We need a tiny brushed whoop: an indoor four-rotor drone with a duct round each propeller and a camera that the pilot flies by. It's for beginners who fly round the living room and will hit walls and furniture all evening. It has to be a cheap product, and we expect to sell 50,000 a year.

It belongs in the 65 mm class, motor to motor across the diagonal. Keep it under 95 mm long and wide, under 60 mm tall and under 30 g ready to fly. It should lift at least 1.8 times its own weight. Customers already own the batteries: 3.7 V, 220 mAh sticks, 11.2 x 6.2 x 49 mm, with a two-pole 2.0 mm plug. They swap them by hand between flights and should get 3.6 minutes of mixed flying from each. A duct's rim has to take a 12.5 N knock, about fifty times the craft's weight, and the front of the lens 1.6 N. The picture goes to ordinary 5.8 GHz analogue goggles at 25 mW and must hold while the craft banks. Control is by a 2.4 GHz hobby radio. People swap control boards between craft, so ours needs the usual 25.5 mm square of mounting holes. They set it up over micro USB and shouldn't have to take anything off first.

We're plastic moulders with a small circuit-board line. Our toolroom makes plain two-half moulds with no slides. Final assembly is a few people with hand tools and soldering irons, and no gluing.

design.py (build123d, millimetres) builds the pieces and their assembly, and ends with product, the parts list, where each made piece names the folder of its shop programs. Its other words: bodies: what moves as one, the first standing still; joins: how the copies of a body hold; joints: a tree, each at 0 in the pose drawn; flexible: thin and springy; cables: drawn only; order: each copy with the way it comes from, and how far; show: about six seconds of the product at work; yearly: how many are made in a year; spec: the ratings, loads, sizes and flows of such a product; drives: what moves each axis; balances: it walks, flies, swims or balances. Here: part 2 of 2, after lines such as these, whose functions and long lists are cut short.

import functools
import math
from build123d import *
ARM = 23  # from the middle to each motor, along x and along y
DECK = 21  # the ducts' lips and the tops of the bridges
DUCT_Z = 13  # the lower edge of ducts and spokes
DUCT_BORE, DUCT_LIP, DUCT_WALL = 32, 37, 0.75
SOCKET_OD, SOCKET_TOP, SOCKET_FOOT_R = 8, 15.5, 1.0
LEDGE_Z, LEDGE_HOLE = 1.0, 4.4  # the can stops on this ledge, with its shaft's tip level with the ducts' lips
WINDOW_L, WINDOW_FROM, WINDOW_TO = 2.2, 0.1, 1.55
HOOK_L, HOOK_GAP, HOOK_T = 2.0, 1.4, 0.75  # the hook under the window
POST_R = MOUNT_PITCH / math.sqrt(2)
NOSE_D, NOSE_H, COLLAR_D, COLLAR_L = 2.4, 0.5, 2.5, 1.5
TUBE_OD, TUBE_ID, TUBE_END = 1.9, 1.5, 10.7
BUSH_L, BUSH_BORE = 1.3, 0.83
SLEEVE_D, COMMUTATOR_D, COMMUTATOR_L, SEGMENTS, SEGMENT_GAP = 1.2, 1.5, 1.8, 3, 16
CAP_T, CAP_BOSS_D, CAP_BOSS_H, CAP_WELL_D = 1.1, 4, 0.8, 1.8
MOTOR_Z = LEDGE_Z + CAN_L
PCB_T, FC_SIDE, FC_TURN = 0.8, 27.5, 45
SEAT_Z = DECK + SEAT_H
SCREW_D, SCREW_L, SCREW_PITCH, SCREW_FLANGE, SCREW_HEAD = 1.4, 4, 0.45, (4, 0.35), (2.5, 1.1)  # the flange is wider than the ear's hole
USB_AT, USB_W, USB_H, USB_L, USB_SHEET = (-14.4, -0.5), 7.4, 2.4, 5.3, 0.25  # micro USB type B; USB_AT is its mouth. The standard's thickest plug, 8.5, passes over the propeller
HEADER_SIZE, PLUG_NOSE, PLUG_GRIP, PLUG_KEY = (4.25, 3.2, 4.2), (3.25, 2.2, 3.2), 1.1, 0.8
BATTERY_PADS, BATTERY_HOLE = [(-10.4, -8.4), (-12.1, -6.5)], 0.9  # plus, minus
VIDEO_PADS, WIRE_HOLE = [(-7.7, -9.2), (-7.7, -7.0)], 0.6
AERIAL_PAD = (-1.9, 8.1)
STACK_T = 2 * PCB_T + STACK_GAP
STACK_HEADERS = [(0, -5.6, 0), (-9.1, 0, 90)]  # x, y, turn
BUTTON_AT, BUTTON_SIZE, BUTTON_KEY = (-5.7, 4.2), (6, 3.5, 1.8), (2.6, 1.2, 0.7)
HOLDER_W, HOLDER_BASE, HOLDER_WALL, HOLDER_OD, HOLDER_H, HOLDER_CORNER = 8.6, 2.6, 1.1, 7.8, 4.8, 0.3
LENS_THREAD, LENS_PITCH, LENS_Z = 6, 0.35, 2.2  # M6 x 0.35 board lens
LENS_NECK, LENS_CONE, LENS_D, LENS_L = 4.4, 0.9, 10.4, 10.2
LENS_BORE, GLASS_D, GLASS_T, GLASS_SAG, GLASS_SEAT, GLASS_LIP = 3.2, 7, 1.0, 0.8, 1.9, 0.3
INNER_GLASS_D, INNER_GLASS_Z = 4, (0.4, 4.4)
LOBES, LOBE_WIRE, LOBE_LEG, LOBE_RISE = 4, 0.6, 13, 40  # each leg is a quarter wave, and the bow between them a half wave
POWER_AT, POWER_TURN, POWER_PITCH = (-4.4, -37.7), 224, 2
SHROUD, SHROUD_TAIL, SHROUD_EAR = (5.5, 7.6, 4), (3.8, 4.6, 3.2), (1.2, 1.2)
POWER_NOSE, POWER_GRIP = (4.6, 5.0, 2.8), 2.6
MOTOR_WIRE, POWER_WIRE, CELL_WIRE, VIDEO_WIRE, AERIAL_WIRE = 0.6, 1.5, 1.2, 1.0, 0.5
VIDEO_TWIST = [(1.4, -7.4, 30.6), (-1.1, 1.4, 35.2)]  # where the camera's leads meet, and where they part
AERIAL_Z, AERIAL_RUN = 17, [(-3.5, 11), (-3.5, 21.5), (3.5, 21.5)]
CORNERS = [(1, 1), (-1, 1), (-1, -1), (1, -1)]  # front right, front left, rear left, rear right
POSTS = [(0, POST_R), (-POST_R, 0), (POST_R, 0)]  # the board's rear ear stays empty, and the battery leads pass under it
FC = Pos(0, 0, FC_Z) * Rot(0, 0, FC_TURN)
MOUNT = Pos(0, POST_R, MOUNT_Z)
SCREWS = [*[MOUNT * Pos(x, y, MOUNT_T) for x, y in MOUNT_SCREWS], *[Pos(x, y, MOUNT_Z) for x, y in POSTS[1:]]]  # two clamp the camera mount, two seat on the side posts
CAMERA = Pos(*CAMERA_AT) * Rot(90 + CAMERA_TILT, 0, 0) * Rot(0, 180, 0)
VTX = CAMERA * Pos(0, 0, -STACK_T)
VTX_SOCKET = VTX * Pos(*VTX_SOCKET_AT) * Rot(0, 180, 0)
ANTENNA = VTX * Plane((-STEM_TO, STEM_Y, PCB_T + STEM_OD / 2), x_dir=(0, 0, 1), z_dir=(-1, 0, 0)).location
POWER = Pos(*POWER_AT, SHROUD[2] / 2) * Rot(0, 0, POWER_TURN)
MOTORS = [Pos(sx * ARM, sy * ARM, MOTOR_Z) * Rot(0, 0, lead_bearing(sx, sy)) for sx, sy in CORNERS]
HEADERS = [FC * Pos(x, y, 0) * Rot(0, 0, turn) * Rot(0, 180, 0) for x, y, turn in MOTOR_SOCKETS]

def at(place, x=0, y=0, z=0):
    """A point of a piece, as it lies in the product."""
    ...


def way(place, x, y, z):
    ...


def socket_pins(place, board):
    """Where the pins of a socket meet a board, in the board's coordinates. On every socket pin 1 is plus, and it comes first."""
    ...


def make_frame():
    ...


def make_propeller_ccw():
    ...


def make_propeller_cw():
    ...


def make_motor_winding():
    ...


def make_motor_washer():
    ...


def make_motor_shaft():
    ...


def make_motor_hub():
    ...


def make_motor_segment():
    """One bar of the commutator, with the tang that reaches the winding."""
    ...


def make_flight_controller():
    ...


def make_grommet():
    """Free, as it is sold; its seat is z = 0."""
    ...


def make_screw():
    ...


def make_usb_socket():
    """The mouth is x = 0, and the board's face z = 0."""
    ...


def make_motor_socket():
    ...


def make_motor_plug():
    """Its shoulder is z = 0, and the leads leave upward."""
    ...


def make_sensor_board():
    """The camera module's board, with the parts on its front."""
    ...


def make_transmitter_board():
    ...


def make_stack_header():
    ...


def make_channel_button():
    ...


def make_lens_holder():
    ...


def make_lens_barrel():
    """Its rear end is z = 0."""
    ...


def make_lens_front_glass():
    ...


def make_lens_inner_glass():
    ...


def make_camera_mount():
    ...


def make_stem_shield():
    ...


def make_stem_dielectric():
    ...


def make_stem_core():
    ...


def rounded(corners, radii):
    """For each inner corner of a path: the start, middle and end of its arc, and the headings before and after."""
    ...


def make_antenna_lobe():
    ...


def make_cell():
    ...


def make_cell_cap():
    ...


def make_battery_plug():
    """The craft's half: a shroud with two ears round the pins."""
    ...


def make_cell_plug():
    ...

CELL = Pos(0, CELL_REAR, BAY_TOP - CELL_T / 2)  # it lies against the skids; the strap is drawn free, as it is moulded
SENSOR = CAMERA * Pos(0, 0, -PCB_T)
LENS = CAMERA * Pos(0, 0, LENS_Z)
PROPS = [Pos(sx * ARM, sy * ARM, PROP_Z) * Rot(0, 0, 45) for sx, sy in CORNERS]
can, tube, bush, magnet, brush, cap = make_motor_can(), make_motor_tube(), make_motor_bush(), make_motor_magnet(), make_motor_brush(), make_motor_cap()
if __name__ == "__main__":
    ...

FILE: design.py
    shaft, hub, winding, segment, washer = make_motor_shaft(), make_motor_hub(), make_motor_winding(), make_motor_segment(), make_motor_washer()
    ccw, cw, lobe, inner_glass = make_propeller_ccw(), make_propeller_cw(), make_antenna_lobe(), make_lens_inner_glass()
    grommet, screw, socket, plug, header = make_grommet(), make_screw(), make_motor_socket(), make_motor_plug(), make_stack_header()
    assembly = Compound(children=[
        Location() * make_frame(),  # Frame-1
        *[place * can for place in MOTORS],  # Motor can
        *[place * tube for place in MOTORS],  # Motor bearing tube
        *[place * Pos(0, 0, z) * bush for place in MOTORS for z in (NOSE_H, BUSH_L - TUBE_END)],  # Motor bush
        *[place * magnet for place in MOTORS],  # Motor magnet
        *[place * Rot(0, 0, turn) * brush for place in MOTORS for turn in (0, 180)],  # Motor brush
        *[place * cap for place in MOTORS[0::2]],  # Motor cap CCW
        *[place * cap for place in MOTORS[1::2]],  # Motor cap CW
        *[place * shaft for place in MOTORS],  # Motor shaft
        *[place * hub for place in MOTORS],  # Motor hub
        *[place * winding for place in MOTORS],  # Motor winding
        *[place * Rot(0, 0, k * 360 / SEGMENTS + 30) * segment for place in MOTORS for k in range(SEGMENTS)],  # Motor commutator bar
        *[place * washer for place in MOTORS],  # Motor thrust washer
        *[place * ccw for place in PROPS[0::2]],  # Propeller CCW
        *[place * cw for place in PROPS[1::2]],  # Propeller CW
        FC * make_flight_controller(),  # Flight controller-1
        FC * Pos(*USB_AT, PCB_T) * make_usb_socket(),  # USB socket-1
        *[place * socket for place in HEADERS],  # Motor socket
        *[place * Pos(0, 0, HEADER_SIZE[2]) * plug for place in HEADERS],  # Motor plug
        *[Pos(x, y, SEAT_Z) * grommet for x, y in POSTS],  # Grommet
        *[place * screw for place in SCREWS],  # Screw
        MOUNT * make_camera_mount(),  # Camera mount-1
        SENSOR * make_sensor_board(),  # Sensor board-1
        VTX * make_transmitter_board(),  # Transmitter board-1
        *[CAMERA * Pos(x, y, -STACK_T / 2) * Rot(0, 0, turn) * header for x, y, turn in STACK_HEADERS],  # Stack header
        VTX * Pos(*BUTTON_AT) * Rot(0, 180, 0) * make_channel_button(),  # Channel button-1
        VTX_SOCKET * socket,  # Camera socket-1
        VTX_SOCKET * Pos(0, 0, HEADER_SIZE[2]) * plug,  # Camera plug-1
        CAMERA * make_lens_holder(),  # Lens holder-1
        LENS * make_lens_barrel(),  # Lens barrel-1
        LENS * Pos(0, 0, LENS_L - GLASS_SEAT) * make_lens_front_glass(),  # Lens front glass-1
        *[LENS * Pos(0, 0, z) * inner_glass for z in INNER_GLASS_Z],  # Lens inner glass
        ANTENNA * make_stem_shield(),  # Antenna stem shield-1
        ANTENNA * make_stem_dielectric(),  # Antenna stem dielectric-1
        ANTENNA * make_stem_core(),  # Antenna stem core-1
        *[ANTENNA * Rot(0, 0, k * 360 / LOBES) * lobe for k in range(LOBES)],  # Antenna lobe
        CELL * make_cell(),  # Cell-1
        CELL * make_cell_cap(),  # Cell cap-1
        POWER * make_battery_plug(),  # Battery plug-1
        POWER * make_cell_plug(),  # Cell plug-1
    ])


# ---------------------------------------------------------------- wiring
def wire(d, finish, corners):
    """A wire along straight runs, bent at over three diameters at each corner."""
    first, last = Vector(corners[0]), Vector(corners[-1])
    arcs = rounded(corners, [3.4 * d] * len(corners))
    bends = [s for start, middle, end, into, out in arcs for s in ((start, into), (middle, (into + out).normalized()), (end, out))]
    stations = [(first, arcs[0][3]), *bends, (last, arcs[-1][4])]
    return {"d": d, "finish": finish, "through": [["frame", list(point), list(heading)] for point, heading in stations]}


def motor_lead(k, pole, finish):
    """From the cap, out of the socket's slot, up to the clip, under the spoke and the duct, and up into the plug."""
    motor, hand = MOTORS[k] * Pos(0, 0, -MOTOR_Z), CORNERS[k][0] * CORNERS[k][1]
    across = hand * ((WINDOW_FROM + WINDOW_TO) / 2 + (0.5 - pole) * (MOTOR_WIRE + 0.08))
    low, high, rise = LEDGE_Z - CAP_BOSS_H / 2, DUCT_Z - HOOK_GAP / 2, SOCKET_OD / 2 + 0.75 * MOTOR_WIRE
    pin = at(FC, *socket_pins(HEADERS[k], FC)[pole], -HEADER_SIZE[2] - PLUG_GRIP)
    return wire(MOTOR_WIRE, finish, [at(motor, math.sqrt(CAP_BOSS_D**2 / 4 - across**2), across, low), at(motor, rise, across, low), at(motor, rise, across, high),
                                     at(motor, DUCT_LIP / 2 - 1, across, high), (pin.X, pin.Y, high), pin])


def battery_lead(pole, finish, run, behind, straight):
    """From its pad under the board, below the rear bridge at the height run, down behind the cell, and straight into the plug."""
    pad, tail, side = at(FC, *BATTERY_PADS[pole]), -SHROUD[0] - SHROUD_TAIL[0], (pole - 0.5) * POWER_PITCH
    return wire(POWER_WIRE, finish, [pad, (pad.X, pad.Y, run), (*behind, run), at(POWER, tail - straight, side), at(POWER, tail, side)])


def cell_lead(pole, finish):
    """Out of the cell's cap and round in a loop to its plug."""
    side = (pole - 0.5) * POWER_PITCH
    start = at(CELL, -3 - side)
    return wire(CELL_WIRE, finish, [start, start + Vector(0, -4 + side / 2, 0), (-17 - side, -35 + side / 2, 6),
                                    at(POWER, POWER_GRIP + 6 + side, side), at(POWER, POWER_GRIP, side)])


def video_lead(pole, finish):
    """From the controller's rear pads to the plug on the transmitter's back, twisted once round its fellow on the way."""
    start, end = (Vector(point) for point in VIDEO_TWIST)
    twist, run, r = Plane(start, x_dir=(end - start).cross(Vector(0, 0, 1)), z_dir=end - start).location, (end - start).length, VIDEO_WIRE / 2 + 0.06
    stations = [(at(FC, *VIDEO_PADS[pole], PCB_T), Vector(0, 0, 1))]
    for k in range(9):
        turned = twist * Rot(0, 0, 180 * pole + 45 * k)
        stations.append((at(turned, r, 0, run * k / 8), way(turned, 0, 2 * math.pi * r, run).normalized()))
    stations.append((at(VTX, *socket_pins(VTX_SOCKET, VTX)[pole], -HEADER_SIZE[2] - PLUG_GRIP), way(VTX, 0, 0, 1)))
    return {"d": VIDEO_WIRE, "finish": finish, "through": [["frame", list(point), list(heading)] for point, heading in stations]}


def receiver_aerial():
    """A quarter wave at 2.4 GHz, 31 mm, led forward over the cell; its far end is free."""
    pad = at(FC, *AERIAL_PAD)
    return wire(AERIAL_WIRE, "white plastic", [pad, (pad.X, pad.Y, AERIAL_Z), *[(x, y, AERIAL_Z) for x, y in AERIAL_RUN]])


ROTORS = ["front right", "front left", "rear left", "rear right"]
PROPELLERS = ["Propeller CCW-1", "Propeller CW-1", "Propeller CCW-2", "Propeller CW-2"]
CAPS = ["Motor cap CCW-1", "Motor cap CW-1", "Motor cap CCW-2", "Motor cap CW-2"]
SPINS = [1, -1, 1, -1]  # anticlockwise from above is +
LEAD_COLOURS = {1: ("white plastic", "black plastic"), -1: ("#b0243a plastic", "#2c3c9c plastic")}
MOTOR = "coreless motor 6 x 15, shaft 0.8, 3.7 V, 67000 rpm"
CAMERA_MODULE = "CMOS camera module 16 x 14, 700 TVL, 3.3 V 70 mA, composite video 1 V into 75 ohm, with focused 120 degree M6 lens"
COAX = "semi-rigid coaxial cable 50 ohm, 0.047 inch, cut and stripped"
LIPO = "lithium polymer stick cell 1S, 3.7 V, 220 mAh, 45C, with protection board (cuts off at 2.4 V and 18 A)"


def armature(k):
    return [f"Motor {name}-{k + 1}" for name in ("shaft", "hub", "winding", "thrust washer")]


def commutator(k):
    return [f"Motor commutator bar-{SEGMENTS * k + j + 1}" for j in range(SEGMENTS)]


def motor_steps(k):
    """A motor is bought closed: the two groups are its own maker's work, and only the last step is done here."""
    below = {"from": [0, 0, -1], "travel": 25}
    return [
        {"group": f"rotor {k + 1}", "steps": [{"put": armature(k)}, *[{"put": [bar], **below} for bar in commutator(k)]]},
        {"group": f"motor {k + 1}", "steps": [
            {"put": [*[f"Motor {name}-{k + 1}" for name in ("can", "bearing tube", "magnet")], f"Motor bush-{2 * k + 1}", f"Motor bush-{2 * k + 2}"]},
            {"put": [f"@rotor {k + 1}"], **below},
            {"put": [CAPS[k], f"Motor brush-{2 * k + 1}", f"Motor brush-{2 * k + 2}"], **below},
        ]},
        {"put": [f"@motor {k + 1}"], "from": [0, 0, 1], "travel": 25},
    ]


def spin(turns):
    return {name: 360 * turns * hand for name, hand in zip(ROTORS, SPINS)}


SIGHT, CAMERA_UP = list(way(CAMERA, 0, 0, 1)), list(way(CAMERA, 0, 1, 0))
FOUR = range(4)

product = {
    "name": "Tiny brushed whoop quadcopter",
    "yearly": 50000,
    "pieces": {
        "Frame": {"folder": "frame", "material": "PP", "finish": "#e6dcdc plastic"},
        "Propeller CCW": {"folder": "propeller_ccw", "material": "PA6", "finish": "white plastic"},
        "Propeller CW": {"folder": "propeller_cw", "material": "PA6", "finish": "white plastic"},
        "Flight controller": {"folder": "flight_controller", "material": "FR4", "finish": "green"},
        "Camera mount": {"folder": "camera_mount", "material": "PA6", "finish": "black plastic"},
        "Transmitter board": {"folder": "transmitter_board", "material": "FR4", "finish": "black"},
        "Antenna lobe": {"folder": "antenna_lobe", "material": "copper", "finish": "#5e2c26 paint"},
        "Motor can": {"bought": MOTOR, "material": "steel, plated", "finish": "#7a1f66 paint", "grams": 0.71},
        "Motor bearing tube": {"bought": MOTOR, "material": "brass", "finish": "brass", "grams": 0.1},
        "Motor bush": {"bought": MOTOR, "material": "sintered bronze", "finish": "bronze", "grams": 0.01},
        "Motor magnet": {"bought": MOTOR, "material": "neodymium", "finish": "nickel", "grams": 0.72},
        "Motor brush": {"bought": MOTOR, "material": "silver alloy spring wire", "finish": "silver", "grams": 0.005, "flexible": True},
        "Motor cap CCW": {"bought": MOTOR, "material": "PA6", "finish": "black plastic", "grams": 0.04},
        "Motor cap CW": {"bought": MOTOR, "material": "PA6", "finish": "#6f8f3c plastic", "grams": 0.04},
        "Motor shaft": {"bought": MOTOR, "material": "stainless steel 420", "finish": "steel", "grams": 0.075},
        "Motor hub": {"bought": MOTOR, "material": "PBT-GF30", "finish": "#c8b48c plastic", "grams": 0.02},
        "Motor winding": {"bought": MOTOR, "material": "copper", "finish": "copper", "grams": 0.27},
        "Motor commutator bar": {"bought": MOTOR, "material": "silver alloy", "finish": "silver", "grams": 0.008},
        "Motor thrust washer": {"bought": MOTOR, "material": "PTFE", "finish": "white plastic", "grams": 0.001},
        "USB socket": {"bought": "micro USB type B socket, surface mount", "material": "stainless steel", "finish": "nickel", "grams": 0.25},
        "Motor socket": {"bought": "PicoBlade header 53047, 2 poles, 1.25 mm", "material": "PA6", "finish": "#efe6d8 plastic", "grams": 0.05},
        "Motor plug": {"bought": "PicoBlade plug 51021, 2 poles, 1.25 mm, crimped", "material": "PA6", "finish": "#efe6d8 plastic", "grams": 0.04},
        "Grommet": {"bought": "damping grommet for a 3.7 mm hole, bore 2.8, 0.8 mm board", "material": "rubber", "finish": "black rubber", "grams": 0.04},
        "Screw": {"bought": "self-tapping screw 1.4 x 4, flanged pan head, cross recess", "material": "steel", "finish": "nickel", "grams": 0.08,
                  "threads": [{"male": True, "d": SCREW_D, "pitch": -SCREW_PITCH, "from": [0, 0, 0], "to": [0, 0, -SCREW_L]}]},
        "Stack header": {"bought": "pin header 1x3, 1.27 mm pitch, board stacker", "material": "brass pins in PA6", "finish": "black plastic", "grams": 0.04},
        "Channel button": {"bought": "tact switch 3.5 x 6 x 2.5, surface mount, 12 V 50 mA", "material": "PA6", "finish": "#f2ead8 plastic", "grams": 0.07},
        "Camera socket": {"bought": "PicoBlade header 53047, 2 poles, 1.25 mm, black", "material": "PA6", "finish": "black plastic", "grams": 0.05},
        "Camera plug": {"bought": "PicoBlade plug 51021, 2 poles, 1.25 mm, black, crimped", "material": "PA6", "finish": "black plastic", "grams": 0.04},
        "Sensor board": {"bought": CAMERA_MODULE, "material": "FR4", "finish": "black plastic", "grams": 0.45},
        "Lens holder": {"bought": CAMERA_MODULE, "material": "PC", "finish": "black plastic", "grams": 0.16,
                        "threads": [{"male": False, "d": LENS_THREAD, "pitch": LENS_PITCH, "from": [0, 0, HOLDER_H], "to": [0, 0, HOLDER_BASE - HOLDER_WALL]}]},
        "Lens barrel": {"bought": CAMERA_MODULE, "material": "PC", "finish": "black plastic", "grams": 0.5,
                        "threads": [{"male": True, "d": LENS_THREAD, "pitch": LENS_PITCH, "from": [0, 0, 0], "to": [0, 0, LENS_NECK]}]},
        "Lens front glass": {"bought": CAMERA_MODULE, "material": "glass", "finish": "clear", "grams": 0.13},
        "Lens inner glass": {"bought": CAMERA_MODULE, "material": "glass", "finish": "clear", "grams": 0.04},
        "Antenna stem shield": {"bought": COAX, "material": "copper", "finish": "copper", "grams": 0.056},
        "Antenna stem dielectric": {"bought": COAX, "material": "PTFE", "finish": "white plastic", "grams": 0.02},
        "Antenna stem core": {"bought": COAX, "material": "copper", "finish": "silver", "grams": 0.011},
        "Cell": {"bought": LIPO, "material": "foil pouch, lithium polymer", "finish": "silver foil", "grams": 5.2},
        "Cell cap": {"bought": LIPO, "material": "ABS", "finish": "black plastic", "grams": 0.4},
        "Battery plug": {"bought": "battery plug 51006, 2 poles, 2.0 mm, crimped", "material": "PA6", "finish": "#f0dcd0 plastic", "grams": 0.2},
        "Cell plug": {"bought": "battery plug 51005, 2 poles, 2.0 mm, crimped", "material": "PA6", "finish": "#f0dcd0 plastic", "grams": 0.12},
    },
    "bodies": {"frame": ["Frame-1"], **{f"{name} rotor": [*armature(k), *commutator(k), PROPELLERS[k]] for k, name in enumerate(ROTORS)}},
    "joins": [
        *[[f"Motor can-{k + 1}", "Frame-1", "press"] for k in FOUR],  # it comes out with a twist and a pull
        *[[PROPELLERS[k], f"Motor shaft-{k + 1}", "press"] for k in FOUR],
        *[[f"Motor socket-{k + 1}", "Flight controller-1", "solder"] for k in FOUR],
        *[[f"Motor plug-{k + 1}", f"Motor socket-{k + 1}", "press"] for k in FOUR],  # sprung contacts and a friction lock hold it
        ["USB socket-1", "Flight controller-1", "solder"],
        *[[f"Stack header-{k}", board, "solder"] for k in (1, 2) for board in ("Sensor board-1", "Transmitter board-1")],
        ["Channel button-1", "Transmitter board-1", "solder"],
        ["Antenna stem shield-1", "Transmitter board-1", "solder"],
        ["Antenna stem core-1", "Transmitter board-1", "solder"],
        *[[f"Antenna lobe-{k + 1}", f"Antenna stem {part}-1", "solder"] for k in range(LOBES) for part in ("shield", "core")],
        ["Lens barrel-1", "Lens holder-1", "glue"],  # the module comes with a dab on the thread, which keeps the focus
        ["Camera socket-1", "Transmitter board-1", "solder"],
        ["Camera plug-1", "Camera socket-1", "press"],  # sprung contacts and a friction lock hold it
        ["Lens holder-1", "Camera mount-1", "snap"],  # unplugged, the camera pulls out by hand, which frees the mount's screws and the front right motor
        ["Cell cap-1", "Cell-1", "glue"],
        ["Cell-1", "Frame-1", "clamp"],  # the bowed strap is a sprung jaw: the cell slides between it and the skids up to the nose wall, and comes out for every charge
        ["Cell plug-1", "Battery plug-1", "press"],  # sprung contacts and a friction lock hold it, and it is pulled after every flight
    ],
    "joints": [{"name": name, "type": "hinge", "on": "frame", "moves": f"{name} rotor", "at": list(at(MOTORS[k])), "axis": [0, 0, 1]} for k, name in enumerate(ROTORS)],
    # 67000 rpm unloaded at 3.7 V is 0.53 mN m an ampere: 1.2 A running, 2.8 A stalled. A propeller asks 0.54 mN m at 37000 rpm,
    # where the four lift about 55 g; the craft hovers at 25000 rpm
    "drives": [{"joint": name, "by": [f"Motor can-{k + 1}", f"Motor shaft-{k + 1}"], "rated": 0.0006, "peak": 0.0015, "speed": 67000 * 6, "brake": False} for k, name in enumerate(ROTORS)],
    "balances": True,
    # Rails
    #   VBAT  the cell, 3.7 V (3.0 to 4.2), through its protection, its plug and the two battery leads to J1 of the controller: 2 A hovering, 4.6 A at full throttle.
    #         Four stalled motors take 9 A from a full cell and pull it down to 2.9 V, so the protection (18 A, 2.4 V) opens on a short or a flat cell only.
    #         The plug is the only switch. It is catalogued for 2 A, and bears full throttle only in bursts, as on all craft of this class.
    #   +4V   step-up converter U5 of the controller, from VBAT: it holds 4.0 V with VBAT down to 2 V, for the camera (0.23 A) and, by a second rectifier, for U4 (0.07 A)
    #   VBUS  USB, 5 V, 0.1 A, on the bench only; a diode keeps it from the cell, the motors and the camera. The cell is charged off the craft.
    #         The TVS array U6 clamps both data lines at the socket.
    #   +3V3  regulator U4 of the controller, from the converter or VBUS, each through its diode, 0.6 A: processor, gyro, receiver, and the reference for the cell's voltage
    #   +3V3  regulator U3 of the transmitter, from +4V through a choke, 0.6 A: transmitter, tuner and camera module, 0.23 A
    # Motors, 1.1 A each at full throttle and 2.8 A stalled, each on a 5 A low-side switch with a flyback diode, by its own two leads and keyed plug
    #   front right Q1, J2; front left Q2, J3; rear left Q3, J4; rear right Q4, J5. They have no brakes and no encoders.
    #   Pin 1 of all four sockets is plus (the red or white lead): the hand of the motor, as it is sold, sets the direction.
    #   The firmware, which is no part of this design, must stop them when the radio's arming switch is off, the link is lost,
    #   the gyro finds the craft stuck with the throttle open, or the cell stays under 3.0 V.
    #   It must also keep high throttle to bursts as long and as frequent as a heat test of the battery and motor plugs allows.
    #   Their leads are 55 mm long as sold; the spare length is left out
    # Sensors
    #   gyro and accelerometer U2, and receiver U3, on the processor's two SPI ports; the receiver's aerial on J8; the cell's voltage through R4 and R5
    #   camera module: supply and video through the stack headers; the camera's two leads run from J7 of the controller to a keyed plug in J1 of the transmitter
    "cables": [
        *[motor_lead(k, pole, LEAD_COLOURS[SPINS[k]][pole]) for k in FOUR for pole in (0, 1)],
        battery_lead(0, "#d8262c rubber", 16.8, (6, -26.5), 5.5),
        battery_lead(1, "black rubber", 16.3, (5.5, -29), 6),
        cell_lead(0, "#d8262c rubber"),
        cell_lead(1, "black rubber"),
        video_lead(0, "#b0243a rubber"),
        video_lead(1, "black rubber"),
        receiver_aerial(),
    ],
    "order": [
        {"put": ["Frame-1"]},
        *[step for k in FOUR for step in motor_steps(k)],
        {"group": "controller", "steps": [
            {"put": ["Flight controller-1"]},
            {"put": ["USB socket-1"], "from": [0, 0, 1], "travel": 6},
            {"put": [f"Motor socket-{k + 1}" for k in FOUR], "from": [0, 0, -1], "travel": 6},
            *[{"put": [f"Grommet-{k + 1}"], "from": [x / POST_R, y / POST_R, 0], "travel": 8} for k, (x, y) in enumerate(POSTS)],
        ]},
        {"put": ["@controller"], "from": [0, 0, 1], "travel": 15},
        # each plug comes crimped on its motor's leads, and is threaded down the socket and out of its slot ahead of the can
        {"put": [f"Motor plug-{k + 1}" for k in FOUR], "from": [0, 0, -1], "travel": 25},
        {"put": ["Camera mount-1"], "from": [0, 0, 1], "travel": 10},
        {"put": [f"Screw-{k + 1}" for k in range(len(SCREWS))], "from": [0, 0, 1], "travel": 25},
        {"put": PROPELLERS, "from": [0, 0, 1], "travel": 12},
        # a jig holds the four lobes round the stem, and their feet are soldered together: once on the shield, once on the core
        {"group": "antenna", "steps": [
            {"put": ["Antenna stem shield-1", "Antenna stem dielectric-1", "Antenna stem core-1"]},
            *[{"put": [f"Antenna lobe-{k + 1}"], "from": list(way(ANTENNA * Rot(0, 0, k * 360 / LOBES), 1, 1, 0).normalized()), "travel": 20} for k in range(LOBES)],
        ]},
        {"group": "camera", "steps": [
            {"put": ["Transmitter board-1"]},
            {"put": ["Channel button-1", "Camera socket-1"], "from": [-v for v in SIGHT], "travel": 6},
            {"put": ["@antenna"], "from": SIGHT, "travel": 20},
            {"put": ["Stack header-1", "Stack header-2"], "from": SIGHT, "travel": 8},
            {"put": ["Sensor board-1", "Lens holder-1", "Lens barrel-1", "Lens front glass-1", "Lens inner glass-1", "Lens inner glass-2"], "from": SIGHT, "travel": 18},
        ]},
        {"put": ["@camera"], "from": CAMERA_UP, "travel": 20},
        # the camera's plug comes on its leads, which are soldered to the controller before that is fitted
        {"put": ["Camera plug-1"], "from": [-v for v in SIGHT], "travel": 8},
        {"put": ["Cell-1", "Cell cap-1"], "from": [0, -1, 0], "travel": 70},
        # the battery plug comes on its leads, which are soldered to the controller before that is fitted
        {"put": ["Battery plug-1"], "from": [0, -1, 0], "travel": 20},
        {"put": ["Cell plug-1"], "from": list(way(POWER, 1, 0, 0)), "travel": 10},
    ],
    "show": [
        {"light": True, "seconds": 0.5},
        {"move": spin(1), "seconds": 1.5},
        {"move": spin(9), "seconds": 4, "steady": True},
    ],
    "spec": {"grams": 26, "size": [83, 83, None], "volts": 3.7, "run_hours": 0.06,
             # knocks of 50 g: the whole craft on a duct's lip, and the camera's own mass on its lens; and a fingertip on the channel button
             "loads": [{"on": "Frame-1", "newtons": 12.5, "way": [0, -1, 0], "at": [ARM, ARM + DUCT_LIP / 2, DECK]},
                       {"on": "Lens barrel-1", "newtons": 1.6, "way": [0, -1, 0], "at": list(at(LENS, z=LENS_L))},
                       {"on": "Channel button-1", "newtons": 3.5, "way": SIGHT, "at": list(at(VTX, *BUTTON_AT, -BUTTON_SIZE[2]))}]},
}
